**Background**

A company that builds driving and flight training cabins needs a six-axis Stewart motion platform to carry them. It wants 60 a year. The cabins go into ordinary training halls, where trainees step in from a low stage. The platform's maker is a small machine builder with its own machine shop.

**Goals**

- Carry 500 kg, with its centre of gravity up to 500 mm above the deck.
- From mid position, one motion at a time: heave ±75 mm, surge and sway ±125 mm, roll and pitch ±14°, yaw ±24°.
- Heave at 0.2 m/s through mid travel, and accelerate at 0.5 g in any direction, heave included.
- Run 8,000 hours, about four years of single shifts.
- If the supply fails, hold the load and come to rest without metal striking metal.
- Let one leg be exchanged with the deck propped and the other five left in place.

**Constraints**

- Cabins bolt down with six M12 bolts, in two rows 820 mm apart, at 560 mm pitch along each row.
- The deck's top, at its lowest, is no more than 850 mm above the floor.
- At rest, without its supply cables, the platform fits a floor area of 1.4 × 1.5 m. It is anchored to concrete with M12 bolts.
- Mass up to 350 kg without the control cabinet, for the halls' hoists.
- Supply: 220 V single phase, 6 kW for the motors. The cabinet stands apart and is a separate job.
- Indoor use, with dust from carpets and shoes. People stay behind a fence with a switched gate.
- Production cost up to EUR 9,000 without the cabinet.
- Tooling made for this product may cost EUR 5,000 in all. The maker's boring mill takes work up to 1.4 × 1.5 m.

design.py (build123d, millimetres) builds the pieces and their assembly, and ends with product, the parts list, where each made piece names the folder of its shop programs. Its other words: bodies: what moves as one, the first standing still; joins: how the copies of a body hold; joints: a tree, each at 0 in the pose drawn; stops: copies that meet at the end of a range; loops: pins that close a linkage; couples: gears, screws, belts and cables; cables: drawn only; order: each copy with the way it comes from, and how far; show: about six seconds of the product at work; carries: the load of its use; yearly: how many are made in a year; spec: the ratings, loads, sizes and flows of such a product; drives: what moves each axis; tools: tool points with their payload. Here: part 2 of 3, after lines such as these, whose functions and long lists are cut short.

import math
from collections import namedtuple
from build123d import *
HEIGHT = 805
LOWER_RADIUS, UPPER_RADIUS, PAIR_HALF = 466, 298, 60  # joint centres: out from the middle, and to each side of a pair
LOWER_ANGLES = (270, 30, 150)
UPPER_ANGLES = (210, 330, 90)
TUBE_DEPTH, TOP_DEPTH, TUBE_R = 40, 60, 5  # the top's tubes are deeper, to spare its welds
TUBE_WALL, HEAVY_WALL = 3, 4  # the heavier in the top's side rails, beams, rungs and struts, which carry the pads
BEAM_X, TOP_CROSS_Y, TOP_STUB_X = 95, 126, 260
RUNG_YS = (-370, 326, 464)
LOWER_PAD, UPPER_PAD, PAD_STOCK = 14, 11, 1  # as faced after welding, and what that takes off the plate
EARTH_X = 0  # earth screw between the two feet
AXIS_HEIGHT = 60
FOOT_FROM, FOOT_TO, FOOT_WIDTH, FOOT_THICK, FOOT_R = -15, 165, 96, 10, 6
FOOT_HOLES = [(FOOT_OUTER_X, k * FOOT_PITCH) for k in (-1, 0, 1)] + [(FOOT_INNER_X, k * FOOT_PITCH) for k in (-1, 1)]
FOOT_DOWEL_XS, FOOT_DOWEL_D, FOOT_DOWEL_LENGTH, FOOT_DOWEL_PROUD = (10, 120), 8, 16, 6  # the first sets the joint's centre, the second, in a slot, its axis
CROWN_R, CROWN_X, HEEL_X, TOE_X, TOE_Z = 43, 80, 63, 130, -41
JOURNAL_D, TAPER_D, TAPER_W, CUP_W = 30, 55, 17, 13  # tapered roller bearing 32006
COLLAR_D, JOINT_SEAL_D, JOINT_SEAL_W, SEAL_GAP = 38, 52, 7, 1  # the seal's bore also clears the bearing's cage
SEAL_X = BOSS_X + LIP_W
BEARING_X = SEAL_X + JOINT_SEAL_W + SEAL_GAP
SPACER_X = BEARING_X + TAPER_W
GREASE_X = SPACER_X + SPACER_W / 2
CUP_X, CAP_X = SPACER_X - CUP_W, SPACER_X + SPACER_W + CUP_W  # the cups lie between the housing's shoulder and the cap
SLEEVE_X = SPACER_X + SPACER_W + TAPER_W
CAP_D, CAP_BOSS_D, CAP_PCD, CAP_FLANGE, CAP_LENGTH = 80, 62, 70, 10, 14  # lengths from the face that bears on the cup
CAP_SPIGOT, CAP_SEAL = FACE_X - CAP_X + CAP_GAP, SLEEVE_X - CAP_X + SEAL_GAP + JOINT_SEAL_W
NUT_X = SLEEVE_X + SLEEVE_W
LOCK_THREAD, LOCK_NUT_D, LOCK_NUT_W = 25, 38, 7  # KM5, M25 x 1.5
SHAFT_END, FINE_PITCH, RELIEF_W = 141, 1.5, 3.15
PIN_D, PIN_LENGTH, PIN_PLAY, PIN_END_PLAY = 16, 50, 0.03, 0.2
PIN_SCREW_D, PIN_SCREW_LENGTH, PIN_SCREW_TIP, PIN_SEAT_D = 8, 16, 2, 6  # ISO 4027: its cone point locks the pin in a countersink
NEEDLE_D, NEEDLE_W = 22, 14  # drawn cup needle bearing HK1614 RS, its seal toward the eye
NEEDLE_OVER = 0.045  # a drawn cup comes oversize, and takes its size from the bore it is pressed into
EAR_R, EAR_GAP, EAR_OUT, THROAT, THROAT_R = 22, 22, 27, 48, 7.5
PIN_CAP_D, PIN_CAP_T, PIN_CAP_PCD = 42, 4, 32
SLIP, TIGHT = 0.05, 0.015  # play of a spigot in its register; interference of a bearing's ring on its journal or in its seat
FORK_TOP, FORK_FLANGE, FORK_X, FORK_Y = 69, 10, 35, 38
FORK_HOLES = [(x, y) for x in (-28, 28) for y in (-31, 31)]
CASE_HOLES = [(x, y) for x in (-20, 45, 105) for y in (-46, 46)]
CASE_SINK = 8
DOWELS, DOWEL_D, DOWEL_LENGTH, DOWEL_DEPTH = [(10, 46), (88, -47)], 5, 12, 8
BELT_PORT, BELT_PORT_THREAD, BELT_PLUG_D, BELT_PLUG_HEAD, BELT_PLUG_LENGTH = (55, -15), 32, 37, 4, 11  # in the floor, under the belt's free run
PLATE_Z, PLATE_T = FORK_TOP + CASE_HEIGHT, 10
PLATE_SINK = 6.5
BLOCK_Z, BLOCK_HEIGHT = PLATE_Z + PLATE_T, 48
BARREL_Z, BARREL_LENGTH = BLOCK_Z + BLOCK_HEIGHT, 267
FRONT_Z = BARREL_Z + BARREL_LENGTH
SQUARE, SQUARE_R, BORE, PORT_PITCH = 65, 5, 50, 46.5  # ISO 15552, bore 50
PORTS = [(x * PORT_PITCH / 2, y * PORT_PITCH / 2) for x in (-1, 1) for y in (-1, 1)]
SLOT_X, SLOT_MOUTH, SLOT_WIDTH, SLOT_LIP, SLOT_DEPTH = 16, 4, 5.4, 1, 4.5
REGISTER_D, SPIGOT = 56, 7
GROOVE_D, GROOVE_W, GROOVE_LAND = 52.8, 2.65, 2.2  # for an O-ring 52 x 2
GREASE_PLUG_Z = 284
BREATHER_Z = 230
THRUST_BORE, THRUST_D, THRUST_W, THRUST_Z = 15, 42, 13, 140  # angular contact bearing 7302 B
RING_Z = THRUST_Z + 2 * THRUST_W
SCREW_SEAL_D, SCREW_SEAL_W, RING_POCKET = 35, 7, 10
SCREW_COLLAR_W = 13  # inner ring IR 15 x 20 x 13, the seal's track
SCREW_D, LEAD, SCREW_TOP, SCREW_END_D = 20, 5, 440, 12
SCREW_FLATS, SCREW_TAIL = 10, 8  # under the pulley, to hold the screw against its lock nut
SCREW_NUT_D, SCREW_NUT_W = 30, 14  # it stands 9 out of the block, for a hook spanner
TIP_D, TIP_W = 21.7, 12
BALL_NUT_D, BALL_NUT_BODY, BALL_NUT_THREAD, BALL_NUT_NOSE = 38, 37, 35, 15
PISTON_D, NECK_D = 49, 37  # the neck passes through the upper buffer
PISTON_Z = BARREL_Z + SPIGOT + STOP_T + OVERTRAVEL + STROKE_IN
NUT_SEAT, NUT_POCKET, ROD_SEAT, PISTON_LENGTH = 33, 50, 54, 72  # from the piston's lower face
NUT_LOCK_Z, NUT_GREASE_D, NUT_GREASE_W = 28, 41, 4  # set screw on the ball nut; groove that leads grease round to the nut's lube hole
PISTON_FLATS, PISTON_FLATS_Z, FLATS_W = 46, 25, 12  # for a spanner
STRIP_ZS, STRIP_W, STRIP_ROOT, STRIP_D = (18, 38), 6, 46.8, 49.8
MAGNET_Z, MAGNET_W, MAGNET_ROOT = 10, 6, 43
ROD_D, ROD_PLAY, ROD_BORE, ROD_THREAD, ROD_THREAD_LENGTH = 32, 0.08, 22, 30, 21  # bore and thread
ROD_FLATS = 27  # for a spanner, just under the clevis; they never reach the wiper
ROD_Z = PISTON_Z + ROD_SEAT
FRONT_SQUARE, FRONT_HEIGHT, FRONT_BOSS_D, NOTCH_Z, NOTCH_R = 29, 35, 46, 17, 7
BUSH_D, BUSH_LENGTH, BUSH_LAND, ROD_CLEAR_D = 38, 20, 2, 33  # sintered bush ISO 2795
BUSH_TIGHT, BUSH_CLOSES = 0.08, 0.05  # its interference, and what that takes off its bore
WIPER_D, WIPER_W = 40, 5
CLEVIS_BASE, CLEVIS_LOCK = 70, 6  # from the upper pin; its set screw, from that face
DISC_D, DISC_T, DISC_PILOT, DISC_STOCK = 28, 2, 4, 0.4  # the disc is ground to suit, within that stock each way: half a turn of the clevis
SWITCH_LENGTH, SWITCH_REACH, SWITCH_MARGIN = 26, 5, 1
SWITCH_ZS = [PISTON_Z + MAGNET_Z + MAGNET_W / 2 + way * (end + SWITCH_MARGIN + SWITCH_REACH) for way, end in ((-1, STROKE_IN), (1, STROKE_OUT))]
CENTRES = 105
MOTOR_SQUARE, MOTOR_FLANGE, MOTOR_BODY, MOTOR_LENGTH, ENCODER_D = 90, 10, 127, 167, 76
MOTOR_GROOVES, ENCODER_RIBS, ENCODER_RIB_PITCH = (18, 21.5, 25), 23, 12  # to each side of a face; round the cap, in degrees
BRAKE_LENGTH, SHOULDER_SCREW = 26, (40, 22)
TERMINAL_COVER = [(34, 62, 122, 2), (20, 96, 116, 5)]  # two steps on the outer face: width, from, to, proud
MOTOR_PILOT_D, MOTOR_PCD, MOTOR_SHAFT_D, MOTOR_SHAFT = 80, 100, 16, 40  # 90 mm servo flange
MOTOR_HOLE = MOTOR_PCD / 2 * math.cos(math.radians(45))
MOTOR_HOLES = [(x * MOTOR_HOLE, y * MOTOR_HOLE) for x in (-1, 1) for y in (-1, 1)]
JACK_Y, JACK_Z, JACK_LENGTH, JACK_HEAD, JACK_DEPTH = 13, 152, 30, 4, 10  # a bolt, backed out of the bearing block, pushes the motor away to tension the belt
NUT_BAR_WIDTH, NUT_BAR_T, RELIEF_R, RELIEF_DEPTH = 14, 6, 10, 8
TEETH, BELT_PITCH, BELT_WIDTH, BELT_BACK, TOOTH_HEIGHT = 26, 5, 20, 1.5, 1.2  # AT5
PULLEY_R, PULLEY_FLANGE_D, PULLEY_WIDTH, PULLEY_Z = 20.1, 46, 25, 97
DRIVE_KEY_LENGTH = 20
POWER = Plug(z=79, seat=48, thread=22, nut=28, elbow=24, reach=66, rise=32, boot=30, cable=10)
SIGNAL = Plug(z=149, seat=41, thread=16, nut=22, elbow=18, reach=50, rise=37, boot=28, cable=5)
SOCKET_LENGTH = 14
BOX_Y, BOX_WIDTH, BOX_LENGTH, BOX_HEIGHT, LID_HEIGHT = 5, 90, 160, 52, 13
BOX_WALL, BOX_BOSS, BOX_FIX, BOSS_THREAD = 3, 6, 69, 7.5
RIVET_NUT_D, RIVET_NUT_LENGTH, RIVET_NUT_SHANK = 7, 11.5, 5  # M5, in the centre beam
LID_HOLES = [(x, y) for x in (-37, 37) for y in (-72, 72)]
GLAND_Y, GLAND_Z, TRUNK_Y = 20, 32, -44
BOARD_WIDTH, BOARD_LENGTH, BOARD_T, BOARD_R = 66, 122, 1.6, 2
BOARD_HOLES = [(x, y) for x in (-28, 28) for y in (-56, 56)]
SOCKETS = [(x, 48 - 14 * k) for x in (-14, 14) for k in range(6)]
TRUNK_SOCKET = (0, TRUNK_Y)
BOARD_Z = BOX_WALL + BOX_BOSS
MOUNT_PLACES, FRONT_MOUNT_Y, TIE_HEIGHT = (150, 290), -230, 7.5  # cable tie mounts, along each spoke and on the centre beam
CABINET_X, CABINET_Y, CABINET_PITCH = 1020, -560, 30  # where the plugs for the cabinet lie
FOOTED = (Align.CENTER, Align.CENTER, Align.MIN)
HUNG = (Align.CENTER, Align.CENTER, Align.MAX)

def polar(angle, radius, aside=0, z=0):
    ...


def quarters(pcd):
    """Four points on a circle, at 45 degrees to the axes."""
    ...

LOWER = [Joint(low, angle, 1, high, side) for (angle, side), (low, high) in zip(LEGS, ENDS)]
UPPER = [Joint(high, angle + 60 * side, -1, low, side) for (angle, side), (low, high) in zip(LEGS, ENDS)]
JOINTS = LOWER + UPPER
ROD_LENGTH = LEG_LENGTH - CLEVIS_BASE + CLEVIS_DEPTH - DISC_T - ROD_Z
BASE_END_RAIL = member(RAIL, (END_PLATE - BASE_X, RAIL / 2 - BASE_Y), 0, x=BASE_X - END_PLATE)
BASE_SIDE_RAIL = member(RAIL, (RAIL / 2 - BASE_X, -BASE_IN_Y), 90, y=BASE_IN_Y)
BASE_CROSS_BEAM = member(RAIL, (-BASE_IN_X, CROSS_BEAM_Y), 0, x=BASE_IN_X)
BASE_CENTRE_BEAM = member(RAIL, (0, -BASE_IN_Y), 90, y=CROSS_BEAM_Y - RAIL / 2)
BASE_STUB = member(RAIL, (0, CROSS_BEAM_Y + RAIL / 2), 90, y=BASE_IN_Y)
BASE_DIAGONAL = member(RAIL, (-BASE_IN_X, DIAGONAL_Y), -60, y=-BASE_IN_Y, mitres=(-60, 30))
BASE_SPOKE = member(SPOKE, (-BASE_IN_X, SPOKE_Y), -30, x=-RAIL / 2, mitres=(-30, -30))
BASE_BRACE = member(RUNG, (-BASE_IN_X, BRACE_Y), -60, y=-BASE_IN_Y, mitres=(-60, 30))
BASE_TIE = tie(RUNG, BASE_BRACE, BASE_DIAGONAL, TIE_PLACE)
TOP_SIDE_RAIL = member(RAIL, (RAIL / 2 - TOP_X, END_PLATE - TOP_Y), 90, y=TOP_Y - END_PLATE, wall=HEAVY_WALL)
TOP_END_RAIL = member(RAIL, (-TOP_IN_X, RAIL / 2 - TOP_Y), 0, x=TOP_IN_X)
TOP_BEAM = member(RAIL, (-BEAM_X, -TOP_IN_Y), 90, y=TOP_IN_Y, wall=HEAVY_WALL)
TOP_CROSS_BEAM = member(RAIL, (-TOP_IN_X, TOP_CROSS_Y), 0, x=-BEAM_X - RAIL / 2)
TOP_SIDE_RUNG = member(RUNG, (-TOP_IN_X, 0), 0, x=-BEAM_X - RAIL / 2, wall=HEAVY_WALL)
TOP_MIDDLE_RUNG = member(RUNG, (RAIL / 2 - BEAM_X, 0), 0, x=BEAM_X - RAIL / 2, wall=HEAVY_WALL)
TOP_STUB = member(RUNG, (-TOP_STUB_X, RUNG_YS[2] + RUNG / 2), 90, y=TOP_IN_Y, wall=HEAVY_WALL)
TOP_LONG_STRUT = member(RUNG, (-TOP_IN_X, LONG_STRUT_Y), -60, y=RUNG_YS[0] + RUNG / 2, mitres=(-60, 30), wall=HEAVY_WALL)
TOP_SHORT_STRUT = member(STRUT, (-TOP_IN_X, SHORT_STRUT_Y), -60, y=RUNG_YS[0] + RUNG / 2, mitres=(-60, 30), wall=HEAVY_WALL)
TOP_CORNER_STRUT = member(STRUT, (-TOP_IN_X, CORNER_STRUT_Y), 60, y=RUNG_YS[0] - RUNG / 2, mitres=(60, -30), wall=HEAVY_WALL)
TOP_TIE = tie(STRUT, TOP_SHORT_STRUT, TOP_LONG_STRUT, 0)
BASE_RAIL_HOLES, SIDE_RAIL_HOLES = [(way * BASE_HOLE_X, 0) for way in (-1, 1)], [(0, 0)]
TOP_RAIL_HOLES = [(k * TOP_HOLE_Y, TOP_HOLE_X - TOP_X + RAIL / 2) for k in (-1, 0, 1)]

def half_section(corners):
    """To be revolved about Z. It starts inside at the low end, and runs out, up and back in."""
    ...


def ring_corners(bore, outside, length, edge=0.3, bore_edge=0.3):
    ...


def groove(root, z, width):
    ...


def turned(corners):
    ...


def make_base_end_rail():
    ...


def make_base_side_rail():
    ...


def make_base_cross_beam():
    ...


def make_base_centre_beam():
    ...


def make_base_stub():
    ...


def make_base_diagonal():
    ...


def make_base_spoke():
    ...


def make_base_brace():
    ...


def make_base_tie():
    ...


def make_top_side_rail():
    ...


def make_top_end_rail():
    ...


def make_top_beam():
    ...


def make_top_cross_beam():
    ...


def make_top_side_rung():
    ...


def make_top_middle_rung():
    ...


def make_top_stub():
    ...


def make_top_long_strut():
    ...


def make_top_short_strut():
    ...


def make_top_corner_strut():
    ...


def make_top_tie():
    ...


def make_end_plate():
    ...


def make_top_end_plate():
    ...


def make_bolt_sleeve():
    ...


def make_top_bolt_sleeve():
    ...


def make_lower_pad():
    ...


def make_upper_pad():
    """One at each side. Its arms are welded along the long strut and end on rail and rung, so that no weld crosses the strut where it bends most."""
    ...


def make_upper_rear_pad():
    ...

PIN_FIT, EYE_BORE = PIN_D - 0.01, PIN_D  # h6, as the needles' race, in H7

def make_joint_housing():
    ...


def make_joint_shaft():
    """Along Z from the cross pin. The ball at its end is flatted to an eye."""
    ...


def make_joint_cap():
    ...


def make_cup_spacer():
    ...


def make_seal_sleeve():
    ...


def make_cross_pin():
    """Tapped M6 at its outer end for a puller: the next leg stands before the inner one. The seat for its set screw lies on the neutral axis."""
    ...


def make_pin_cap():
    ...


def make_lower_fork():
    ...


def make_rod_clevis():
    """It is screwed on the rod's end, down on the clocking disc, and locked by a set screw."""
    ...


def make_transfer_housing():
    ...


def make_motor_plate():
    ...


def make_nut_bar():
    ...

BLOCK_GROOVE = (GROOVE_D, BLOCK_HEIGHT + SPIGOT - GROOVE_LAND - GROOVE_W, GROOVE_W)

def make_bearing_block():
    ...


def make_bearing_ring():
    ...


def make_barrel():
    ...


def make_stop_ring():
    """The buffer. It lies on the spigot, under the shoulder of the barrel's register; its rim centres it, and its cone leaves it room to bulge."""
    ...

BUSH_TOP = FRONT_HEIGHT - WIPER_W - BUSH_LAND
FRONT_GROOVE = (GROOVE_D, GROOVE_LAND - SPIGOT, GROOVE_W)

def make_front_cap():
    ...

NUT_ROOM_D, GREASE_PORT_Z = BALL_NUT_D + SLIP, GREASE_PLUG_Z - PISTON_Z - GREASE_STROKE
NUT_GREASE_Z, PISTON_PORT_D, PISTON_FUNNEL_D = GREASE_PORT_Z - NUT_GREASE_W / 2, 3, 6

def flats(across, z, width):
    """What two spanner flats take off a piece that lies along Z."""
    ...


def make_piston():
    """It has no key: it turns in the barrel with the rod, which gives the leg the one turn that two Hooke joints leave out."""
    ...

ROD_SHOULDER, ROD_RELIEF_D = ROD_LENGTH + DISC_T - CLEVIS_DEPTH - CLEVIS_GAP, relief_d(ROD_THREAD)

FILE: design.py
ROD = [(ROD_BORE, 0, 0.5), (ROD_THREAD, 0, 1.2), (ROD_THREAD, ROD_THREAD_LENGTH - RELIEF_W), (ROD_RELIEF_D, ROD_THREAD_LENGTH - RELIEF_W), (ROD_RELIEF_D, ROD_THREAD_LENGTH),
       (ROD_D - ROD_PLAY, ROD_THREAD_LENGTH, 0.4), (ROD_D - ROD_PLAY, ROD_SHOULDER, 1), (ROD_RELIEF_D, ROD_SHOULDER), (ROD_RELIEF_D, ROD_SHOULDER + RELIEF_W),
       (ROD_THREAD, ROD_SHOULDER + RELIEF_W), (ROD_THREAD, ROD_LENGTH, 1.2), (ROD_BORE, ROD_LENGTH, 0.5)]
ROD_FLATS_Z, ROD_FLATS_W = ROD_SHOULDER - FLATS_W, FLATS_W + 1  # they run out in the thread's relief


def make_rod():
    with BuildPart() as rod:
        revolve(half_section(ROD))
        add(flats(ROD_FLATS, ROD_FLATS_Z, ROD_FLATS_W), mode=Mode.SUBTRACT)
    return rod.part


def disc_corners(thickness):
    pilot = ROD_BORE - 0.3
    return [(0, -DISC_PILOT), (pilot, -DISC_PILOT, 0.5), (pilot, 0), (DISC_D, 0), (DISC_D, thickness), (0, thickness)]


def make_clocking_disc():
    """It lies on the rod's end, with its pilot in the bore. Each 0.1 ground off its back lets the clevis turn 24 degrees further."""
    return turned(disc_corners(DISC_T))


TIP_BUSH = ring_corners(SCREW_END_D + 0.1, TIP_D, TIP_W, edge=0.8)


def make_tip_bush():
    return turned(TIP_BUSH)


def make_switch_board():
    with BuildPart() as board:
        with BuildSketch():
            RectangleRounded(BOARD_WIDTH, BOARD_LENGTH, BOARD_R)
        extrude(amount=BOARD_T)
        with Locations(*BOARD_HOLES):
            Hole(3.2 / 2)
    return board.part


# ================================================================ bought units
def race_rings(bore, outside, width, small, large, edge):
    """Inner and outer ring of a bearing whose race is a cone, large end at z = 0."""
    inner = turned([(bore, 0, edge), (large, 0), (small, width), (bore, width, edge)])
    outer = turned([(large + 0.1, 0), (outside, 0, 0.6), (outside, width, 0.6), (small + 0.1, width)])
    return inner, outer


def taper_rings():
    """The cone with its rollers and cage, large end at z = 0, and the narrower cup."""
    front, small, large = TAPER_W - CUP_W, 44.4, 51
    cone = turned([(JOURNAL_D, 0, 1), (43.6, 0), (43.6, 1.5), (large, 1.5), (large, front), (small, TAPER_W), (JOURNAL_D, TAPER_W, 1)])
    cup = turned([(large + 0.1, front), (TAPER_D, front, 0.3), (TAPER_D, TAPER_W, 1), (small + 0.1, TAPER_W)])
    return cone, cup


def lip_seal(shaft, outside, width):
    return turned([(shaft, 0), (outside, 0, 0.5), (outside, width, 0.5), (outside - 3, width), (outside - 3, 1.5), (shaft + 3, 1.5), (shaft + 2, width - 1), (shaft, width - 1)])


def slotted_nut(thread, outside, width):
    with BuildPart() as nut:
        revolve(half_section(ring_corners(thread, outside, width, edge=1.2)))
        with PolarLocations(outside / 2, 4):
            Box(4, 5, 3 * width, mode=Mode.SUBTRACT)
    return nut.part


def make_ball_screw():
    """Along the leg, from its pulley seat up. It comes with its ends machined."""
    seat, top = PULLEY_WIDTH, SCREW_TOP - PULLEY_Z
    shoulder, clip = RING_Z + SCREW_COLLAR_W - PULLEY_Z, SCREW_TOP - PULLEY_Z + TIP_W + 0.1
    with BuildPart() as screw:
        revolve(half_section([(0, -SCREW_TAIL), (SCREW_END_D, -SCREW_TAIL, 0.5), (SCREW_END_D, seat), (THRUST_BORE, seat, 0.6), (THRUST_BORE, shoulder), (SCREW_D, shoulder, 0.5),
                              (SCREW_D, top, 0.5), (SCREW_END_D, top), (SCREW_END_D, clip + 4, 0.5), (0, clip + 4)]))
        revolve(groove(9, clip, 1.15), mode=Mode.SUBTRACT)
        add(flats(SCREW_FLATS, -SCREW_TAIL, SCREW_TAIL), mode=Mode.SUBTRACT)
        add(drive_key(SCREW_END_D, 4).moved(Pos(0, 0, PULLEY_WIDTH / 2)), mode=Mode.SUBTRACT)
    return screw.part


def make_ball_nut():
    with BuildPart() as nut:
        revolve(half_section([(SCREW_D + 0.1, -BALL_NUT_BODY), (BALL_NUT_D, -BALL_NUT_BODY, 0.5), (BALL_NUT_D, 0, 0.6), (BALL_NUT_THREAD, 0),
                              (BALL_NUT_THREAD, BALL_NUT_NOSE, 1), (SCREW_D + 0.1, BALL_NUT_NOSE)]))
        with Locations(*[(way * 14.5, 0, -BALL_NUT_BODY) for way in (-1, 1)]):
            Cylinder(2, 5, align=FOOTED, mode=Mode.SUBTRACT)  # for a forked pin spanner
        with Locations(Pos(0, 0, GREASE_PORT_Z - NUT_SEAT) * Rot(90, 0, 0)):
            Cylinder(PISTON_PORT_D / 2, BALL_NUT_D, align=FOOTED, mode=Mode.SUBTRACT)  # lube hole
    return nut.part


def key_top(shaft, size):
    return shaft / 2 + 0.4 * size


def drive_key(shaft, size):
    """A parallel key, DIN 6885 A, where it lies on the +X side of a shaft along Z."""
    with BuildPart() as key:
        with BuildSketch(Plane.YZ.offset(key_top(shaft, size))):
            SlotOverall(DRIVE_KEY_LENGTH, size, rotation=90)
        extrude(amount=-size)
    return key.part


def pulley(bore, key, flanged):
    """Only the motor's has flanges, so that the belt slides onto the other."""
    with BuildPart() as wheel:
        with BuildSketch():
            Circle(PULLEY_R)
            with PolarLocations(PULLEY_R, TEETH):
                Trapezoid(4.6, 2 * TOOTH_HEIGHT, 65, rotation=90, mode=Mode.SUBTRACT)
        extrude(amount=PULLEY_WIDTH)
        if flanged:
            with Locations((0, 0, 0), (0, 0, PULLEY_WIDTH - 1.5)):
                Cylinder(PULLEY_FLANGE_D / 2, 1.5, align=FOOTED)
        Hole(bore / 2)
        Box(key_top(bore, key) + 0.3, key, PULLEY_WIDTH, align=(Align.MIN, Align.CENTER, Align.MIN), mode=Mode.SUBTRACT)
        with Locations(Pos(key_top(bore, key), 0, PULLEY_WIDTH / 2) * Rot(0, 90, 0)):
            Cylinder(5 / 2, PULLEY_R, align=FOOTED, mode=Mode.SUBTRACT)
    return wheel.part


def make_belt():
    with BuildPart() as belt:
        with BuildSketch():
            SlotCenterToCenter(CENTRES, 2 * (PULLEY_R + BELT_BACK))
            SlotCenterToCenter(CENTRES, 2 * PULLEY_R, mode=Mode.SUBTRACT)
            with PolarLocations(PULLEY_R, 2, start_angle=90):  # teeth on the free runs only
                with GridLocations(0, BELT_PITCH, 1, 16):
                    Trapezoid(4.6, 2 * TOOTH_HEIGHT, 65, rotation=90)
        extrude(amount=BELT_WIDTH / 2, both=True)
    return belt.part


ROTOR_D, ROTOR_FROM, ROTOR_TO = 48, 18, 88


def make_servo_motor():
    """On its flange face, shaft down, sockets toward +X."""
    half = MOTOR_SQUARE / 2
    with BuildPart() as motor:
        with BuildSketch():
            RectangleRounded(MOTOR_SQUARE, MOTOR_SQUARE, 4)
        extrude(amount=MOTOR_FLANGE)
        with BuildSketch(Plane.XY.offset(MOTOR_FLANGE)):
            Rectangle(MOTOR_SQUARE, MOTOR_SQUARE)
            with PolarLocations(0, 4):
                with Locations((MOTOR_HOLE - 6.5, MOTOR_HOLE - 6.5)):
                    RectangleRounded(half, half, 6, align=(Align.MIN, Align.MIN), mode=Mode.SUBTRACT)
                with Locations(*[(half, way * y) for way in (-1, 1) for y in MOTOR_GROOVES]):
                    Rectangle(3, 1.6, mode=Mode.SUBTRACT)
        extrude(amount=MOTOR_BODY - MOTOR_FLANGE)
        with BuildSketch(Plane.XY.offset(MOTOR_BODY)):
            Circle(ENCODER_D / 2)
            with PolarLocations(ENCODER_D / 2, ENCODER_RIBS, start_angle=180 - (ENCODER_RIBS - 1) * ENCODER_RIB_PITCH / 2, angular_range=ENCODER_RIBS * ENCODER_RIB_PITCH):
                Rectangle(3, 3.5, mode=Mode.SUBTRACT)
        extrude(amount=MOTOR_LENGTH - MOTOR_BODY)
        with Locations((0, 0, MOTOR_BODY - BRAKE_LENGTH)):  # the seam between stator and brake
            add(seam(), mode=Mode.SUBTRACT)
        with PolarLocations(0, 4):
            with Locations((*SHOULDER_SCREW, MOTOR_BODY)):
                add(screw_head(5.5, 3))
        for width, low, high, proud in TERMINAL_COVER:
            with BuildSketch(Plane.YZ.offset(half - 1)):
                with Locations((0, (low + high) / 2)):
                    RectangleRounded(width, high - low, 2)
            extrude(amount=proud + 1)
        Cylinder(MOTOR_PILOT_D / 2, 3, align=HUNG)
        for plug in (POWER, SIGNAL):
            with Locations(Plane.YZ.offset(plug.seat)):
                with Locations((0, plug.z)):
                    Box(plug.nut + 6, plug.nut + 6, 10, align=HUNG)
                    Cylinder(plug.thread / 2, SOCKET_LENGTH, align=FOOTED)
                    with GridLocations(plug.nut - 1, plug.nut - 1, 2, 2):
                        Cylinder(2.5, 2, align=FOOTED)
        with Locations(*MOTOR_HOLES):
            Cylinder(6.6 / 2, MOTOR_FLANGE, align=FOOTED, mode=Mode.SUBTRACT)
        revolve(half_section(rotor_corners(0.05)), mode=Mode.SUBTRACT)
    return motor.part


def screw_head(d, height):
    with BuildPart() as head:
        Cylinder(d / 2, height, align=FOOTED)
        with BuildSketch(Plane.XY.offset(height)):
            RegularPolygon(d / 4, 6)
        extrude(amount=-height / 2, mode=Mode.SUBTRACT)
    return head.part


def seam():
    with BuildPart() as band:
        Box(MOTOR_SQUARE + 2, MOTOR_SQUARE + 2, 1)
        Box(MOTOR_SQUARE - 1.6, MOTOR_SQUARE - 1.6, 1, mode=Mode.SUBTRACT)
    return band.part


def rotor_corners(gap):
    shaft, core = MOTOR_SHAFT_D + 2 * gap, ROTOR_D + 2 * gap
    return [(0, -MOTOR_SHAFT), (shaft, -MOTOR_SHAFT, 0.5), (shaft, ROTOR_FROM - gap), (core, ROTOR_FROM - gap), (core, ROTOR_TO + gap), (shaft, ROTOR_TO + gap),
            (shaft, MOTOR_BODY + gap), (0, MOTOR_BODY + gap)]


def make_motor_rotor():
    with BuildPart() as rotor:
        revolve(half_section(rotor_corners(0)))
        add(drive_key(MOTOR_SHAFT_D, 5).moved(Pos(0, 0, PULLEY_Z + PULLEY_WIDTH / 2 - BLOCK_Z)), mode=Mode.SUBTRACT)
    return rotor.part


def elbow_plug(plug):
    """A circular plug with a right-angle back shell: along +X from the socket's flange, its cable upward."""
    bend = plug.elbow / 2 + 2
    with BuildPart() as shell:
        with BuildLine(Plane.XZ) as spine:
            Line((SOCKET_LENGTH, 0), (plug.reach - bend, 0))
            RadiusArc((plug.reach - bend, 0), (plug.reach, bend), -bend)
            Line((plug.reach, bend), (plug.reach, plug.rise - 1))
        with BuildSketch(Plane.YZ.offset(SOCKET_LENGTH)):
            Circle(plug.elbow / 2)
        sweep(path=spine.line)
        with BuildSketch(Plane.YZ.offset(3)):  # fluted coupling nut
            Circle(plug.nut / 2)
            with PolarLocations(plug.nut / 2 + 1, 8):
                Circle(2, mode=Mode.SUBTRACT)
        extrude(amount=SOCKET_LENGTH + 2)
        with Locations(Plane.YZ.offset(SOCKET_LENGTH + 10)):
            Cylinder(plug.nut / 2 - 0.5, 8, align=FOOTED)
        with Locations(Plane.YZ):
            Cylinder(plug.thread / 2, SOCKET_LENGTH, align=FOOTED, mode=Mode.SUBTRACT)
        with Locations((plug.reach, 0, plug.rise)):  # cable clamp and boot
            Cylinder(plug.elbow / 2 + 1.5, 13, align=HUNG)
            Box(plug.elbow + 13, 8, 6, align=HUNG)
            Cone(plug.cable / 2 + 4, plug.cable / 2 + 2, plug.boot, align=FOOTED)
            with Locations(*[Pos(way * (plug.elbow / 2 + 3.5), -4, -3) * Rot(90, 0, 0) for way in (-1, 1)]):
                add(screw_head(4.5, 2))
    return shell.part


def make_stroke_switch():
    """Its sensing face on y = 0, toward +Y. It drops into a slot of the barrel, where its own quarter-turn clamp holds it."""
    with BuildPart() as switch:
        Box(SLOT_MOUTH, SLOT_DEPTH + 0.3, SWITCH_LENGTH, align=(Align.CENTER, Align.MAX, Align.CENTER))
        with Locations(Pos(0, -SLOT_DEPTH, SWITCH_LENGTH / 2 - 3) * Rot(90, 0, 0)):
            Cylinder(1.5, 1, align=FOOTED)  # lamp
    return switch.part


def threaded_fitting(thread_length, height):
    """A grease nipple or breather: M6 down, hexagon and round stub up."""
    with BuildPart() as fitting:
        with BuildSketch():
            RegularPolygon(4, 6, major_radius=False)
        extrude(amount=height / 2)
        Cylinder(3, height, align=FOOTED)
        Cylinder(3, thread_length, align=HUNG)
        Hole(1)
    return fitting.part


def box_outline(inset=0):
    with BuildSketch() as outline:
        RectangleRounded(BOX_WIDTH - 2 * inset, BOX_LENGTH - 2 * inset, 5 - inset)
    return outline.sketch


GLANDS = [Pos(-BOX_WIDTH / 2, GLAND_Y, GLAND_Z) * Rot(0, -90, 0), Pos(BOX_WIDTH / 2, GLAND_Y, GLAND_Z) * Rot(0, 90, 0), Pos(BOX_WIDTH / 2, TRUNK_Y, GLAND_Z) * Rot(0, 90, 0)]
GLAND_THREAD, GLAND_LENGTH, GLAND_BORE = 16, 25, 9


def make_junction_box():
    with BuildPart() as box:
        extrude(box_outline(), amount=BOX_HEIGHT)
        extrude(box_outline(BOX_WALL).moved(Pos(0, 0, BOX_WALL)), amount=BOX_HEIGHT, mode=Mode.SUBTRACT)
        with Locations(*LID_HOLES):
            Cylinder(6, BOX_HEIGHT, align=FOOTED)
        with Locations(*[(x, y, BOX_HEIGHT) for x, y in LID_HOLES]):
            Hole(4 / 2, 12)
        with Locations(*BOARD_HOLES):
            Cylinder(4, BOARD_Z, align=FOOTED)
        with Locations(*[(x, y, BOARD_Z) for x, y in BOARD_HOLES]):
            Hole(3 / 2, BOSS_THREAD)
        with Locations((0, -BOX_FIX), (0, BOX_FIX)):
            Hole(5.5 / 2)
        with Locations(*GLANDS):
            Cylinder(GLAND_THREAD / 2 + 0.2, BOX_WALL, align=HUNG, mode=Mode.SUBTRACT)
    return box.part


LID_SINK = 5


def make_box_lid():
    with BuildPart() as lid:
        extrude(box_outline(), amount=LID_HEIGHT)
        fillet(lid.edges().group_by(Axis.Z)[-1], 2)
        extrude(box_outline(BOX_WALL), amount=LID_HEIGHT - BOX_WALL, mode=Mode.SUBTRACT)
        with Locations(*LID_HOLES):
            Cylinder(6, LID_HEIGHT - 1, align=FOOTED)
        with Locations(*[(x, y, LID_HEIGHT) for x, y in LID_HOLES]):
            CounterBoreHole(4.5 / 2, 4, LID_SINK, LID_HEIGHT)
    return lid.part


def hexagon(flats, height, bore):
    with BuildPart() as nut:
        with BuildSketch():
            RegularPolygon(flats / 2, 6, major_radius=False)
            Circle(bore / 2, mode=Mode.SUBTRACT)
        extrude(amount=height)
    return nut.part


def make_gland():
    with BuildPart() as gland:
        revolve(half_section([(GLAND_BORE, -9), (GLAND_THREAD, -9), (GLAND_THREAD, 0), (15, 0), (15, 6), (19, 6), (19, GLAND_LENGTH, 2.5), (GLAND_BORE, GLAND_LENGTH)]))
        add(hexagon(19, 3.5, GLAND_BORE))
        add(hexagon(19, 11, GLAND_BORE).moved(Pos(0, 0, 7)))
    return gland.part


SOCKET_HEIGHT = 10


def board_socket(length, width):
    """A keyed header with its plug in it."""
    with BuildPart() as socket:
        Box(length, width, 7, align=FOOTED)
        Box(length - 2, width - 1.6, SOCKET_HEIGHT, align=FOOTED)
        with Locations((0, -width / 2, 7)):
            Box(2, 1.4, 4, align=HUNG, mode=Mode.SUBTRACT)
    return socket.part


LUG_T, LUG_REACH, LUG_AXIS = 1, 24, 3.2


def make_earth_lug():
    with BuildPart() as lug:
        with BuildSketch():
            Circle(6)
            Rectangle(LUG_REACH - 8, 5, align=(Align.MAX, Align.CENTER))
            Circle(6.4 / 2, mode=Mode.SUBTRACT)
        extrude(amount=LUG_T)
        with Locations(Pos(-LUG_REACH, 0, LUG_AXIS) * Rot(0, 90, 0)):
            Cylinder(3, 10, align=FOOTED)
    return lug.part


def make_tie_mount():
    with BuildPart() as mount:
        Box(20, 20, 1.5, align=FOOTED)
        with Locations(Pos(0, 0, TIE_HEIGHT) * Rot(0, 90, 0)):  # the tie's loop
            Cylinder(7, 3)
            Cylinder(6, 3, mode=Mode.SUBTRACT)
    return mount.part


def cabinet_plug(plug):
    return turned([(0, 0), (plug.cable + 5, 0), (plug.cable + 8, 20), (plug.nut, 20, 1), (plug.nut, 70, 1), (0, 70)])


def cap_screw(d, length):
    """ISO 4762."""
    head, key = {4: (7, 3), 5: (8.5, 4), 6: (10, 5), 8: (13, 6)}[d]
    with BuildPart() as screw:
        revolve(half_section([(0, -length), (d, -length), (d, 0), (head, 0), (head, d), (0, d)]))
        with BuildSketch(Plane.XY.offset(d)):
            RegularPolygon(key / 2, 6, major_radius=False)
        extrude(amount=-0.55 * d, mode=Mode.SUBTRACT)
    return screw.part


WASHERS = {5: (10, 1, 8.8, 1.6), 6: (12, 1.6, 9.9, 1.6), 8: (16, 1.6, 12.7, 2)}  # plain, ISO 7089, and spring, DIN 7980: across and thick
FOOT_SCREW, MOTOR_SCREW, EARTH_SCREW, BOX_SCREW = (8, 22), (6, 30), (6, 12), (5, 16)


def washer_screw(d, length):
    """ISO 4762 with a spring washer and a plain washer captive; the plain washer bears at z = 0."""
    plain, plain_t, spring, spring_t = WASHERS[d]
    with BuildPart() as screw:
        add(cap_screw(d, length).moved(Pos(0, 0, plain_t + spring_t)))
        Cylinder(plain / 2, plain_t, align=FOOTED)
        Cylinder(spring / 2, plain_t + spring_t, align=FOOTED)
    return screw.part


def make_rivet_nut():
    """As set, flush at z = 0, with its bulge behind the tube's wall."""
    bulge = RIVET_NUT_D + 2.5
    return turned([(5, -RIVET_NUT_LENGTH), (RIVET_NUT_D, -RIVET_NUT_LENGTH, 0.4), (RIVET_NUT_D, -TUBE_WALL - 1.4), (bulge, -TUBE_WALL - 1.4, 0.4), (bulge, -TUBE_WALL), (RIVET_NUT_D, -TUBE_WALL),
                   (RIVET_NUT_D, 0), (5.6, 0), (5.6, -RIVET_NUT_SHANK), (5, -RIVET_NUT_SHANK)])


def sunk_screw(corners, key):
    """A screw that stands under its top face: ISO 4026 or ISO 4027."""
    with BuildPart() as screw:
        revolve(half_section(corners))
        with BuildSketch():
            RegularPolygon(key / 2, 6, major_radius=False)
        extrude(amount=-2.6, mode=Mode.SUBTRACT)
    return screw.part


def button_screw(d, length):
    """ISO 7380. On the pin caps its low head keeps 10 from the joint housing at the ends of the legs' travel."""
    head, high, key = {4: (7.6, 2.2, 2.5), 6: (10.5, 3.3, 4)}[d]
    with BuildPart() as screw:
        with BuildSketch(Plane.XZ):
            with BuildLine():
                Polyline((0.62 * key, high), (0, high), (0, -length), (d / 2, -length), (d / 2, 0), (head / 2, 0), (head / 2, 0.4))
                RadiusArc((head / 2, 0.4), (0.62 * key, high), -2 * high)
            make_face()
        revolve()
        with BuildSketch(Plane.XY.offset(high)):
            RegularPolygon(key / 2, 6, major_radius=False)
        extrude(amount=-0.6 * key, mode=Mode.SUBTRACT)
    return screw.part


def make_jack_bolt():
    """ISO 4017 M6."""
    with BuildPart() as bolt:
        with BuildSketch():
            RegularPolygon(10 / 2, 6, major_radius=False)
        extrude(amount=JACK_HEAD)
        Cylinder(6 / 2, JACK_LENGTH, align=HUNG)
    return bolt.part


def make_belt_plug():
    with BuildPart() as plug:
        revolve(half_section([(0, -BELT_PLUG_LENGTH), (BELT_PORT_THREAD, -BELT_PLUG_LENGTH, 1), (BELT_PORT_THREAD, 0), (BELT_PLUG_D, 0), (BELT_PLUG_D, BELT_PLUG_HEAD, 1), (0, BELT_PLUG_HEAD)]))
        with Locations((0, 0, BELT_PLUG_HEAD)):
            Box(20, 2.5, 3, align=HUNG, mode=Mode.SUBTRACT)
    return plug.part


def dowel_pin(d, length):
    return turned([(0, 0), (d, 0, d / 10), (d, length, d / 10), (0, length)])


def set_screw(d, length):
    return sunk_screw([(0, -length), (d, -length, 0.6), (d, 0), (0, 0)], d / 2)


def plain_ring(bore, outside, length):
    return turned([(bore, 0), (outside, 0), (outside, length), (bore, length)])


def make_o_ring():
    with BuildPart() as ring:
        with BuildSketch(Plane.XZ):
            with Locations((27, 0)):
                RegularPolygon(1, 8)
        revolve()
    return ring.part


def make_e_clip():
    with BuildPart() as clip:
        add(plain_ring(9, 18.5, 1.1))
        Box(10, 7.6, 4, align=(Align.MIN, Align.CENTER, Align.CENTER), mode=Mode.SUBTRACT)
    return clip.part


def split_ring(bore, outside, length):
    with BuildPart() as ring:
        add(plain_ring(bore, outside, length))
        Box(outside, 1.5, 3 * length, align=(Align.MAX, Align.CENTER, Align.CENTER), mode=Mode.SUBTRACT)
    return ring.part


# ================================================================ assembly
FLIP = Rot(180, 0, 0)
BASE_LEVEL, TOP_LEVEL = Pos(0, 0, TUBE_DEPTH / 2), Pos(0, 0, HEIGHT - TOP_DEPTH / 2)
LEFT_RIGHT, FRONT_BACK = (Location(), Rot(0, 180, 0)), (Location(), FLIP)
BOLTED = [(BASE_END_RAIL, FRONT_BACK, BASE_RAIL_HOLES), (BASE_SIDE_RAIL, LEFT_RIGHT, SIDE_RAIL_HOLES)]  # of the base
BOX = Pos(0, BOX_Y, TUBE_DEPTH)
BOARD = BOX * Pos(0, 0, BOARD_Z)
LOWER_PADS = [Rot(0, 0, angle) * Pos(LOWER_RADIUS, 0, TUBE_DEPTH) for angle in LOWER_ANGLES]
UPPER_PADS = [Rot(0, 0, angle) * Pos(UPPER_RADIUS, 0, HEIGHT - TOP_DEPTH) * FLIP for angle in UPPER_ANGLES]
LUGS = [LOWER_PADS[1] * Pos(EARTH_X, 0, LOWER_PAD), LOWER_PADS[2] * Pos(EARTH_X, 0, LOWER_PAD), UPPER_PADS[2] * Pos(EARTH_X, 0, UPPER_PAD)]
CYLINDERS = [joint.fork for joint in LOWER]
MOTORS = [cylinder * Pos(CENTRES, 0, BLOCK_Z) for cylinder in CYLINDERS]
EARS = [joint.fork * Rot(-90 * way * joint.side, 0, 0) for joint in JOINTS for way in (-1, 1)]  # z out along the pin: the inner ear, then the outer
SHEAVE = PULLEY_Z + PULLEY_WIDTH / 2
LEG_ORDER = (5, 4, 0, 1, 2, 3)  # of the legs' plugs for the cabinet, from the front
POWER_ENDS = {leg: Vector(CABINET_X, CABINET_Y + 2 * k * CABINET_PITCH, POWER.nut / 2) for k, leg in enumerate(LEG_ORDER)}
SIGNAL_ENDS = {leg: Vector(CABINET_X, CABINET_Y + (2 * k + 1) * CABINET_PITCH, SIGNAL.nut / 2) for k, leg in enumerate(LEG_ORDER)}
SIGNAL_ENDS[6] = Vector(CABINET_X, CABINET_Y + 12 * CABINET_PITCH, SIGNAL.nut / 2)
CABINET_LUG = Pos(CABINET_X + LUG_REACH, CABINET_Y + 13 * CABINET_PITCH)
LEAD_MOUNTS = [c * Pos(-5, -SQUARE / 2, 165) * Rot(90, 0, 0) for c in CYLINDERS]  # they take the pull off the switches
FRONT_MOUNT = Pos(0, FRONT_MOUNT_Y, TUBE_DEPTH) * Rot(0, 0, 90)
STRAP_MOUNTS = [LOWER_PADS[2] * Pos(-66, 0, 0), *[CYLINDERS[4] * Pos(-14, -SQUARE / 2, z) * Rot(90, 0, 0) * Rot(0, 0, 90) for z in (240, 430)],
                Pos(-BEAM_X, 200, HEIGHT - TOP_DEPTH) * FLIP]  # they hold the earth strap on base, leg and top


def laid(cut):
    return Pos(*cut.start) * Rot(0, 0, cut.heading) * Pos(cut.length / 2, 0, 0)


def outward(x):
    """For a piece turned about Z that lies on a joint's shaft."""
    return Pos(x, 0, 0) * Rot(0, 90, 0)


def up(z, x=0, y=0):
    return Pos(x, y, z)


SPOKE_MOUNTS = [Pos(-side * place.X, place.Y, TUBE_DEPTH) * Rot(0, 0, 30 * side) for side in (-1, 1)
                for place in (Vector(*BASE_SPOKE.start) + polar(BASE_SPOKE.heading, BASE_SPOKE.length - along) for along in MOUNT_PLACES)]

if __name__ == "__main__":
    end_plate, bolt_sleeve, lower_pad, upper_pad = make_end_plate(), make_bolt_sleeve(), make_lower_pad(), make_upper_pad()
    side_rung, middle_rung = make_top_side_rung(), make_top_middle_rung()
    top_end_plate, top_bolt_sleeve = make_top_end_plate(), make_top_bolt_sleeve()
    housing, shaft, joint_cap, spacer, sleeve = make_joint_housing(), make_joint_shaft(), make_joint_cap(), make_cup_spacer(), make_seal_sleeve()
    cross_pin, pin_cap, fork, clevis = make_cross_pin(), make_pin_cap(), make_lower_fork(), make_rod_clevis()
    case, plate, nut_bar, block, ring = make_transfer_housing(), make_motor_plate(), make_nut_bar(), make_bearing_block(), make_bearing_ring()
    barrel, stop_ring, front_cap = make_barrel(), make_stop_ring(), make_front_cap()
    piston, rod, disc, tip_bush = make_piston(), make_rod(), make_clocking_disc(), make_tip_bush()
    cone, cup = taper_rings()
    thrust_inner, thrust_outer = race_rings(THRUST_BORE, THRUST_D, THRUST_W, 26, 31, 0.5)
    joint_seal, screw_seal, wiper = lip_seal(COLLAR_D, JOINT_SEAL_D, JOINT_SEAL_W), lip_seal(SCREW_D, SCREW_SEAL_D, SCREW_SEAL_W), lip_seal(ROD_D - ROD_PLAY, WIPER_D, WIPER_W)
    lock_nut, screw_nut = slotted_nut(LOCK_THREAD, LOCK_NUT_D, LOCK_NUT_W), slotted_nut(THRUST_BORE, SCREW_NUT_D, SCREW_NUT_W)
    needle, screw_collar = turned(ring_corners(PIN_FIT + PIN_PLAY, NEEDLE_D + NEEDLE_OVER, NEEDLE_W, edge=0.6)), turned(ring_corners(THRUST_BORE, SCREW_D, SCREW_COLLAR_W))
    rod_bush = turned(ring_corners(ROD_D + BUSH_CLOSES, BUSH_D + BUSH_TIGHT, BUSH_LENGTH, edge=0.8, bore_edge=0.6))
    rivet_nut, jack_bolt, belt_plug, grease_plug = make_rivet_nut(), make_jack_bolt(), make_belt_plug(), button_screw(6, 6)
    ball_screw, ball_nut, e_clip, o_ring = make_ball_screw(), make_ball_nut(), make_e_clip(), make_o_ring()
    strip, magnet = split_ring(STRIP_ROOT, STRIP_D, STRIP_W - 0.4), split_ring(MAGNET_ROOT, PISTON_D - 0.5, MAGNET_W - 0.3)
    motor, rotor, belt, power_plug, signal_plug = make_servo_motor(), make_motor_rotor(), make_belt(), elbow_plug(POWER), elbow_plug(SIGNAL)
    screw_pulley, motor_pulley, screw_key, motor_key = pulley(SCREW_END_D, 4, False), pulley(MOTOR_SHAFT_D, 5, True), drive_key(SCREW_END_D, 4), drive_key(MOTOR_SHAFT_D, 5)
    switch, nipple, breather = make_stroke_switch(), threaded_fitting(5.5, 4), threaded_fitting(4.5, 8)
    gland, gland_nut, socket, lug, mount = make_gland(), hexagon(20, 5, GLAND_THREAD), board_socket(9.9, 5.8), make_earth_lug(), make_tie_mount()
    far_power, far_signal = cabinet_plug(POWER), cabinet_plug(SIGNAL)
    m4x12, m4x16, m4_button = cap_screw(4, 12), cap_screw(4, 16), button_screw(4, 10)
    m6x20, m6x30, m6x60, m6x65 = (cap_screw(6, length) for length in (20, 30, 60, 65))
    foot_screw, motor_screw, earth_screw, box_screw = (washer_screw(*size) for size in (FOOT_SCREW, MOTOR_SCREW, EARTH_SCREW, BOX_SCREW))

    m8_cone = sunk_screw([(0, -PIN_SCREW_LENGTH), (PIN_SCREW_D, -PIN_SCREW_LENGTH, (PIN_SCREW_D - PIN_SCREW_TIP) / 2), (PIN_SCREW_D, 0), (0, 0)], 4)
    m6_set, m5_set, m5_brass, m4_set = set_screw(6, 16), set_screw(5, 8), set_screw(5, 6), set_screw(4, 5)
    m3_pan = turned([(0, -8), (3, -8, 0.3), (3, 0), (5.6, 0), (5.6, 2.4, 1), (0, 2.4)])
    dowel, foot_dowel = dowel_pin(DOWEL_D, DOWEL_LENGTH), dowel_pin(FOOT_DOWEL_D, FOOT_DOWEL_LENGTH)
    tapers = [outward(BEARING_X), outward(SLEEVE_X) * FLIP]
    thrusts = [up(THRUST_Z), up(RING_Z) * FLIP]

    assembly = Compound(children=[
        *[BASE_LEVEL * turn * laid(BASE_END_RAIL) * make_base_end_rail() for turn in FRONT_BACK],  # Base end rail
        *[BASE_LEVEL * turn * laid(BASE_SIDE_RAIL) * make_base_side_rail() for turn in LEFT_RIGHT],  # Base side rail
        BASE_LEVEL * laid(BASE_CROSS_BEAM) * make_base_cross_beam(),  # Base cross beam-1
        BASE_LEVEL * laid(BASE_CENTRE_BEAM) * make_base_centre_beam(),  # Base centre beam-1
        BASE_LEVEL * laid(BASE_STUB) * make_base_stub(),  # Base stub-1
        *[BASE_LEVEL * turn * laid(BASE_DIAGONAL) * make_base_diagonal() for turn in LEFT_RIGHT],  # Base diagonal
        *[BASE_LEVEL * turn * laid(BASE_SPOKE) * make_base_spoke() for turn in LEFT_RIGHT],  # Base spoke
        *[BASE_LEVEL * turn * laid(BASE_BRACE) * make_base_brace() for turn in LEFT_RIGHT],  # Base brace
        *[BASE_LEVEL * turn * laid(BASE_TIE) * make_base_tie() for turn in LEFT_RIGHT],  # Base tie
        *[TOP_LEVEL * turn * laid(TOP_SIDE_RAIL) * make_top_side_rail() for turn in LEFT_RIGHT],  # Top side rail
        *[TOP_LEVEL * turn * laid(TOP_END_RAIL) * make_top_end_rail() for turn in FRONT_BACK],  # Top end rail
        *[TOP_LEVEL * turn * laid(TOP_BEAM) * make_top_beam() for turn in LEFT_RIGHT],  # Top beam
        *[TOP_LEVEL * turn * laid(TOP_CROSS_BEAM) * make_top_cross_beam() for turn in LEFT_RIGHT],  # Top cross beam
        *[TOP_LEVEL * turn * Pos(0, y) * laid(TOP_SIDE_RUNG) * side_rung for turn in LEFT_RIGHT for y in RUNG_YS],  # Top side rung
        *[TOP_LEVEL * Pos(0, y) * laid(TOP_MIDDLE_RUNG) * middle_rung for y in RUNG_YS],  # Top middle rung
        *[TOP_LEVEL * turn * laid(TOP_STUB) * make_top_stub() for turn in LEFT_RIGHT],  # Top stub
        *[TOP_LEVEL * turn * laid(TOP_LONG_STRUT) * make_top_long_strut() for turn in LEFT_RIGHT],  # Top long strut
        *[TOP_LEVEL * turn * laid(TOP_SHORT_STRUT) * make_top_short_strut() for turn in LEFT_RIGHT],  # Top short strut
        *[TOP_LEVEL * turn * laid(TOP_CORNER_STRUT) * make_top_corner_strut() for turn in LEFT_RIGHT],  # Top corner strut
        *[TOP_LEVEL * turn * laid(TOP_TIE) * make_top_tie() for turn in LEFT_RIGHT],  # Top tie
        *[BASE_LEVEL * turn * laid(BASE_END_RAIL) * end * Plane.YZ.offset(BASE_END_RAIL.length / 2).location * end_plate for turn in FRONT_BACK for end in LEFT_RIGHT],  # End plate
        *[TOP_LEVEL * turn * laid(TOP_SIDE_RAIL) * end * Plane.YZ.offset(TOP_SIDE_RAIL.length / 2).location * top_end_plate for turn in LEFT_RIGHT for end in LEFT_RIGHT],  # Top end plate
        *[BASE_LEVEL * turn * laid(rail) * Pos(*hole) * bolt_sleeve for rail, turns, holes in BOLTED for turn in turns for hole in holes],  # Bolt sleeve
        *[TOP_LEVEL * turn * laid(TOP_SIDE_RAIL) * Pos(*hole) * top_bolt_sleeve for turn in LEFT_RIGHT for hole in TOP_RAIL_HOLES],  # Top bolt sleeve
        *[place * lower_pad for place in LOWER_PADS],  # Lower pad
        *[place * upper_pad for place in UPPER_PADS[:2]],  # Upper pad
        UPPER_PADS[2] * make_upper_rear_pad(),  # Upper rear pad-1

        *[j.housing * housing for j in JOINTS],  # Joint housing
        *[j.housing * outward(x) * turn * joint_seal for j in JOINTS for x, turn in ((SEAL_X, Location()), (CAP_X + CAP_SEAL, FLIP))],  # Joint seal
        *[j.housing * place * cup for j in JOINTS for place in tapers],  # Taper bearing cup
        *[j.shaft * place * cone for j in JOINTS for place in tapers],  # Taper bearing cone
        *[j.housing * outward(SPACER_X) * spacer for j in JOINTS],  # Cup spacer
        *[j.housing * Pos(GREASE_X, 0, 0) * Rot(angle, 0, 0) * up(TAPER_D / 2 - SLIP + 16) * m6_set for j in JOINTS for angle in (-90, 90)],  # Spacer set screw
        *[j.housing * up(CROWN_R, GREASE_X) * nipple for j in JOINTS],  # Joint grease nipple
        *[j.housing * outward(CAP_X) * joint_cap for j in JOINTS],  # Joint cap
        *[j.housing * outward(CAP_X + CAP_FLANGE) * Pos(x, y) * m4x12 for j in JOINTS for x, y in quarters(CAP_PCD)],  # Joint cap screw
        *[j.shaft * outward(0) * shaft for j in JOINTS],  # Joint shaft
        *[j.shaft * outward(SLEEVE_X) * sleeve for j in JOINTS],  # Seal sleeve
        *[j.shaft * outward(NUT_X + k * LOCK_NUT_W) * Rot(0, 0, 45 * k) * lock_nut for j in JOINTS for k in (0, 1)],  # Shaft lock nut
        *[j.shaft * Rot(-90 * j.side, 0, 0) * up(-PIN_LENGTH / 2) * cross_pin for j in JOINTS],  # Cross pin
        *[j.shaft * Rot(0, -90, 0) * up((PIN_FIT - PIN_SEAT_D + PIN_SCREW_TIP) / 2 + PIN_SCREW_LENGTH) * m8_cone for j in JOINTS],  # Pin set screw
        *[ear * up(EAR_GAP / 2) * needle for ear in EARS],  # Needle bearing
        *[ear * up(EAR_OUT) * pin_cap for ear in EARS],  # Pin cap
        *[ear * up(EAR_OUT + PIN_CAP_T, x, y) * m4_button for ear in EARS for x, y in quarters(PIN_CAP_PCD)],  # Pin cap screw
        *[j.housing * up(FOOT_THICK - AXIS_HEIGHT, x, y) * foot_screw for j in JOINTS for x, y in FOOT_HOLES],  # Foot screw
        *[j.housing * up(FOOT_DOWEL_PROUD - FOOT_DOWEL_LENGTH - AXIS_HEIGHT, x) * foot_dowel for j in JOINTS for x in FOOT_DOWEL_XS],  # Foot dowel

        *[c * fork for c in CYLINDERS],  # Lower fork
        *[c * up(FORK_TOP - FORK_FLANGE, x, y) * FLIP * m6x20 for c in CYLINDERS for x, y in FORK_HOLES],  # Fork screw
        *[c * up(FORK_TOP) * case for c in CYLINDERS],  # Transfer housing
        *[c * up(FORK_TOP, *BELT_PORT) * FLIP * belt_plug for c in CYLINDERS],  # Belt plug
        *[c * up(FORK_TOP + CASE_SINK, x, y) * FLIP * m6x60 for c in CYLINDERS for x, y in CASE_HOLES],  # Housing screw
        *[c * up(PLATE_Z - DOWEL_LENGTH / 2, x, y) * dowel for c in CYLINDERS for x, y in DOWELS],  # Dowel
        *[c * up(PLATE_Z) * plate for c in CYLINDERS],  # Motor plate
        *[c * up(PLATE_Z + PLATE_SINK, x, y) * FLIP * m6x65 for c in CYLINDERS for x, y in PORTS],  # Block screw
        *[c * up(BLOCK_Z) * block for c in CYLINDERS],  # Bearing block
        *[c * up(JACK_Z, y=JACK_Y) * outward(CENTRES - MOTOR_SQUARE / 2 - JACK_HEAD) * jack_bolt for c in CYLINDERS],  # Jack bolt
        *[c * place * thrust_outer for c in CYLINDERS for place in thrusts],  # Thrust bearing outer ring
        *[c * place * thrust_inner for c in CYLINDERS for place in thrusts],  # Thrust bearing inner ring
        *[c * up(RING_Z) * ring for c in CYLINDERS],  # Bearing ring
        *[c * up(RING_Z + RING_POCKET) * FLIP * screw_seal for c in CYLINDERS],  # Bearing seal
        *[c * up(RING_Z) * screw_collar for c in CYLINDERS],  # Seal collar
        *[c * up(PULLEY_Z) * Rot(0, 0, 180) * ball_screw for c in CYLINDERS],  # Ball screw
        *[c * up(THRUST_Z - SCREW_NUT_W) * screw_nut for c in CYLINDERS],  # Bearing lock nut
        *[c * up(SCREW_TOP) * tip_bush for c in CYLINDERS],  # Tip bush
        *[c * up(SCREW_TOP + TIP_W + 0.1) * e_clip for c in CYLINDERS],  # Tip clip
        *[c * up(PISTON_Z + NUT_SEAT) * ball_nut for c in CYLINDERS],  # Ball nut
        *[c * up(PISTON_Z) * piston for c in CYLINDERS],  # Piston
        *[c * up(PISTON_Z + NUT_LOCK_Z, y=BALL_NUT_D / 2 + 5) * Rot(-90, 0, 0) * m4_set for c in CYLINDERS],  # Ball nut set screw
        *[c * up(PISTON_Z + z + 0.2) * strip for c in CYLINDERS for z in STRIP_ZS],  # Guide strip
        *[c * up(PISTON_Z + MAGNET_Z + 0.15) * magnet for c in CYLINDERS],  # Magnet ring
        *[c * up(ROD_Z) * rod for c in CYLINDERS],  # Rod
        *[c * up(ROD_Z + ROD_LENGTH) * disc for c in CYLINDERS],  # Clocking disc
        *[c * up(BARREL_Z) * barrel for c in CYLINDERS],  # Barrel
        *[c * place * stop_ring for c in CYLINDERS for place in (up(BARREL_Z + SPIGOT), up(FRONT_Z - SPIGOT) * FLIP)],  # Stop ring
        *[c * up(z + GROOVE_W / 2) * o_ring for c in CYLINDERS for z in (BLOCK_Z + BLOCK_GROOVE[1], FRONT_Z + FRONT_GROOVE[1])],  # O-ring
        *[c * up(GREASE_PLUG_Z, y=-SQUARE / 2) * Rot(90, 0, 0) * grease_plug for c in CYLINDERS],  # Grease plug
        *[c * up(BREATHER_Z) * outward(SQUARE / 2) * breather for c in CYLINDERS],  # Breather
        *[c * up(z, SLOT_X, SLOT_DEPTH - SQUARE / 2) * switch for c in CYLINDERS for z in SWITCH_ZS],  # Stroke switch
        *[c * up(FRONT_Z) * front_cap for c in CYLINDERS],  # Front cap
        *[c * up(FRONT_Z + BUSH_TOP - BUSH_LENGTH) * rod_bush for c in CYLINDERS],  # Rod bush
        *[c * up(FRONT_Z + FRONT_HEIGHT - WIPER_W) * wiper for c in CYLINDERS],  # Rod wiper
        *[c * up(FRONT_Z + NOTCH_Z, x, y) * m6x30 for c in CYLINDERS for x, y in PORTS],  # Front cap screw
        *[j.fork * clevis for j in UPPER],  # Rod clevis
        *[j.fork * up(CLEVIS_BASE - CLEVIS_LOCK) * outward(ROD_THREAD / 2 + 6) * m5_brass for j in UPPER],  # Clevis set screw

        *[m * motor for m in MOTORS],  # Servo motor
        *[m * rotor for m in MOTORS],  # Motor rotor
        *[m * up(MOTOR_FLANGE, x, y) * motor_screw for m in MOTORS for x, y in MOTOR_HOLES],  # Motor screw
        *[m * up(-PLATE_T - NUT_BAR_T, way * MOTOR_HOLE) * nut_bar for m in MOTORS for way in (-1, 1)],  # Nut bar
        *[m * up(POWER.z, POWER.seat) * power_plug for m in MOTORS],  # Power plug
        *[m * up(SIGNAL.z, SIGNAL.seat) * signal_plug for m in MOTORS],  # Encoder plug
        *[c * up(PULLEY_Z) * Rot(0, 0, 180) * screw_pulley for c in CYLINDERS],  # Screw pulley
        *[c * up(PULLEY_Z, CENTRES) * motor_pulley for c in CYLINDERS],  # Motor pulley
        *[c * up(SHEAVE) * Rot(0, 0, 180) * screw_key for c in CYLINDERS],  # Screw key
        *[c * up(SHEAVE, CENTRES) * motor_key for c in CYLINDERS],  # Motor key
        *[c * up(SHEAVE) * place * m5_set for c in CYLINDERS
          for place in (Rot(0, 0, 180) * outward(key_top(SCREW_END_D, 4) + 8), outward(CENTRES + key_top(MOTOR_SHAFT_D, 5) + 8))],  # Pulley set screw
        *[c * up(SHEAVE, CENTRES / 2) * belt for c in CYLINDERS],  # Toothed belt

        BOX * make_junction_box(),  # Junction box-1
        BOX * up(BOX_HEIGHT) * make_box_lid(),  # Box lid-1
        *[BOX * up(BOX_HEIGHT + LID_HEIGHT - LID_SINK, x, y) * m4x16 for x, y in LID_HOLES],  # Lid screw
        *[BOX * up(0, y=way * BOX_FIX) * rivet_nut for way in (-1, 1)],  # Rivet nut
        *[BOX * up(BOX_WALL, y=way * BOX_FIX) * box_screw for way in (-1, 1)],  # Box screw
        *[BOX * place * gland for place in GLANDS],  # Cable gland
        *[BOX * place * up(-BOX_WALL - 5) * gland_nut for place in GLANDS],  # Gland nut
        BOARD * make_switch_board(),  # Switch board-1
        *[BOARD * up(BOARD_T, x, y) * m3_pan for x, y in BOARD_HOLES],  # Board screw
        *[BOARD * up(BOARD_T, x, y) * socket for x, y in SOCKETS],  # Switch socket
        BOARD * up(BOARD_T, *TRUNK_SOCKET) * board_socket(37.4, 5.8),  # Trunk socket-1
        *[place * mount for place in (*SPOKE_MOUNTS, *STRAP_MOUNTS, FRONT_MOUNT, *LEAD_MOUNTS)],  # Cable tie mount
        *[place * lug for place in (*LUGS, CABINET_LUG)],  # Earth lug
        *[place * up(LUG_T) * earth_screw for place in LUGS],  # Earth screw
        *[Pos(POWER_ENDS[leg]) * outward(0) * far_power for leg in sorted(POWER_ENDS)],  # Cabinet power plug
        *[Pos(SIGNAL_ENDS[leg]) * outward(0) * far_signal for leg in sorted(SIGNAL_ENDS)],  # Cabinet signal plug
    ])


# ================================================================ product
def of(name, unit=0, each=1):
    """The copies of a piece that belong to that leg or joint."""
    return [f"{name}-{unit * each + k + 1}" for k in range(each)]


def one(name, unit=0):
    return f"{name}-{unit + 1}"


def pick(counts, unit):
    return [copy for name, each in counts.items() for copy in of(name, unit, each)]


def at(place, x=0, y=0, z=0):
    return (place * Pos(x, y, z)).position


def way(place, x=0, y=0, z=0):
    return (at(place, x, y, z) - place.position).normalized()


def made(name, material, finish, **more):
    return {name: {"folder": name.lower().replace(" ", "_"), "material": material, "finish": finish, **more}}


def bought(name, what, finish=None, material=None, **more):
    return {name: {"bought": what, **({"finish": finish} if finish else {}), **({"material": material} if material else {}), **more}}


def thread(male, d, pitch, start, end):
    """start, end: points, or heights on the Z axis."""
    start, end = (p if isinstance(p, (tuple, list)) else (0, 0, p) for p in (start, end))
    return {"male": male, "d": d, "pitch": pitch, "from": list(start), "to": list(end)}


def pulley_thread(bore, key):
    return [thread(False, 5, 0.8, (PULLEY_R, 0, PULLEY_WIDTH / 2), (key_top(bore, key), 0, PULLEY_WIDTH / 2))]


def with_washers(name, size, grade, finish, grams):
    (d, length), (_, plain_t, _, spring_t) = size, WASHERS[size[0]]
    return bought(name, f"socket cap screw M{d} x {length}, {grade}, with captive spring and plain washers", finish, "steel", grams=grams,
                  threads=[thread(True, d, {5: 0.8, 6: 1, 8: 1.25}[d], 0, plain_t + spring_t - length)])


def socket_thread(plug):
    return thread(True, plug.thread, 1, (plug.seat + SOCKET_LENGTH, 0, plug.z), (plug.seat, 0, plug.z))


OLIVE, BLACK, BLACK_ALLOY, STEEL, ALLOY = "#66763f paint", "blackened steel", "black anodised", "mild steel S235", "aluminium 6061-T6"
BASE_TUBES = {"Base end rail": 2, "Base side rail": 2, "Base cross beam": 1, "Base centre beam": 1, "Base stub": 1, "Base diagonal": 2, "Base spoke": 2, "Base brace": 2, "Base tie": 2}
TOP_TUBES = {"Top side rail": 2, "Top end rail": 2, "Top beam": 2, "Top cross beam": 2, "Top side rung": 6, "Top middle rung": 3, "Top stub": 2, "Top long strut": 2,
             "Top short strut": 2, "Top corner strut": 2, "Top tie": 2}
TOP_PADS = ["Upper pad-1", "Upper pad-2", "Upper rear pad-1"]
MOTOR = "AC servo motor, 90 frame, 220 V 5 A 1 kW, 3.2 N m, 3000 rpm, with 17-bit multi-turn absolute encoder, thermal protector in the winding and 24 V holding brake 4 N m"
SCREW = "rolled ball screw 20 x 5 with cylindrical nut with lube hole, ends machined"
TAPER, THRUST = "tapered roller bearing 32006, 30 x 55 x 17", "angular contact ball bearing 7302 B 2RS, sealed, for pairing, 15 x 42 x 13"
CASING = "ABS junction box, 160 x 90 x 65, drilled"
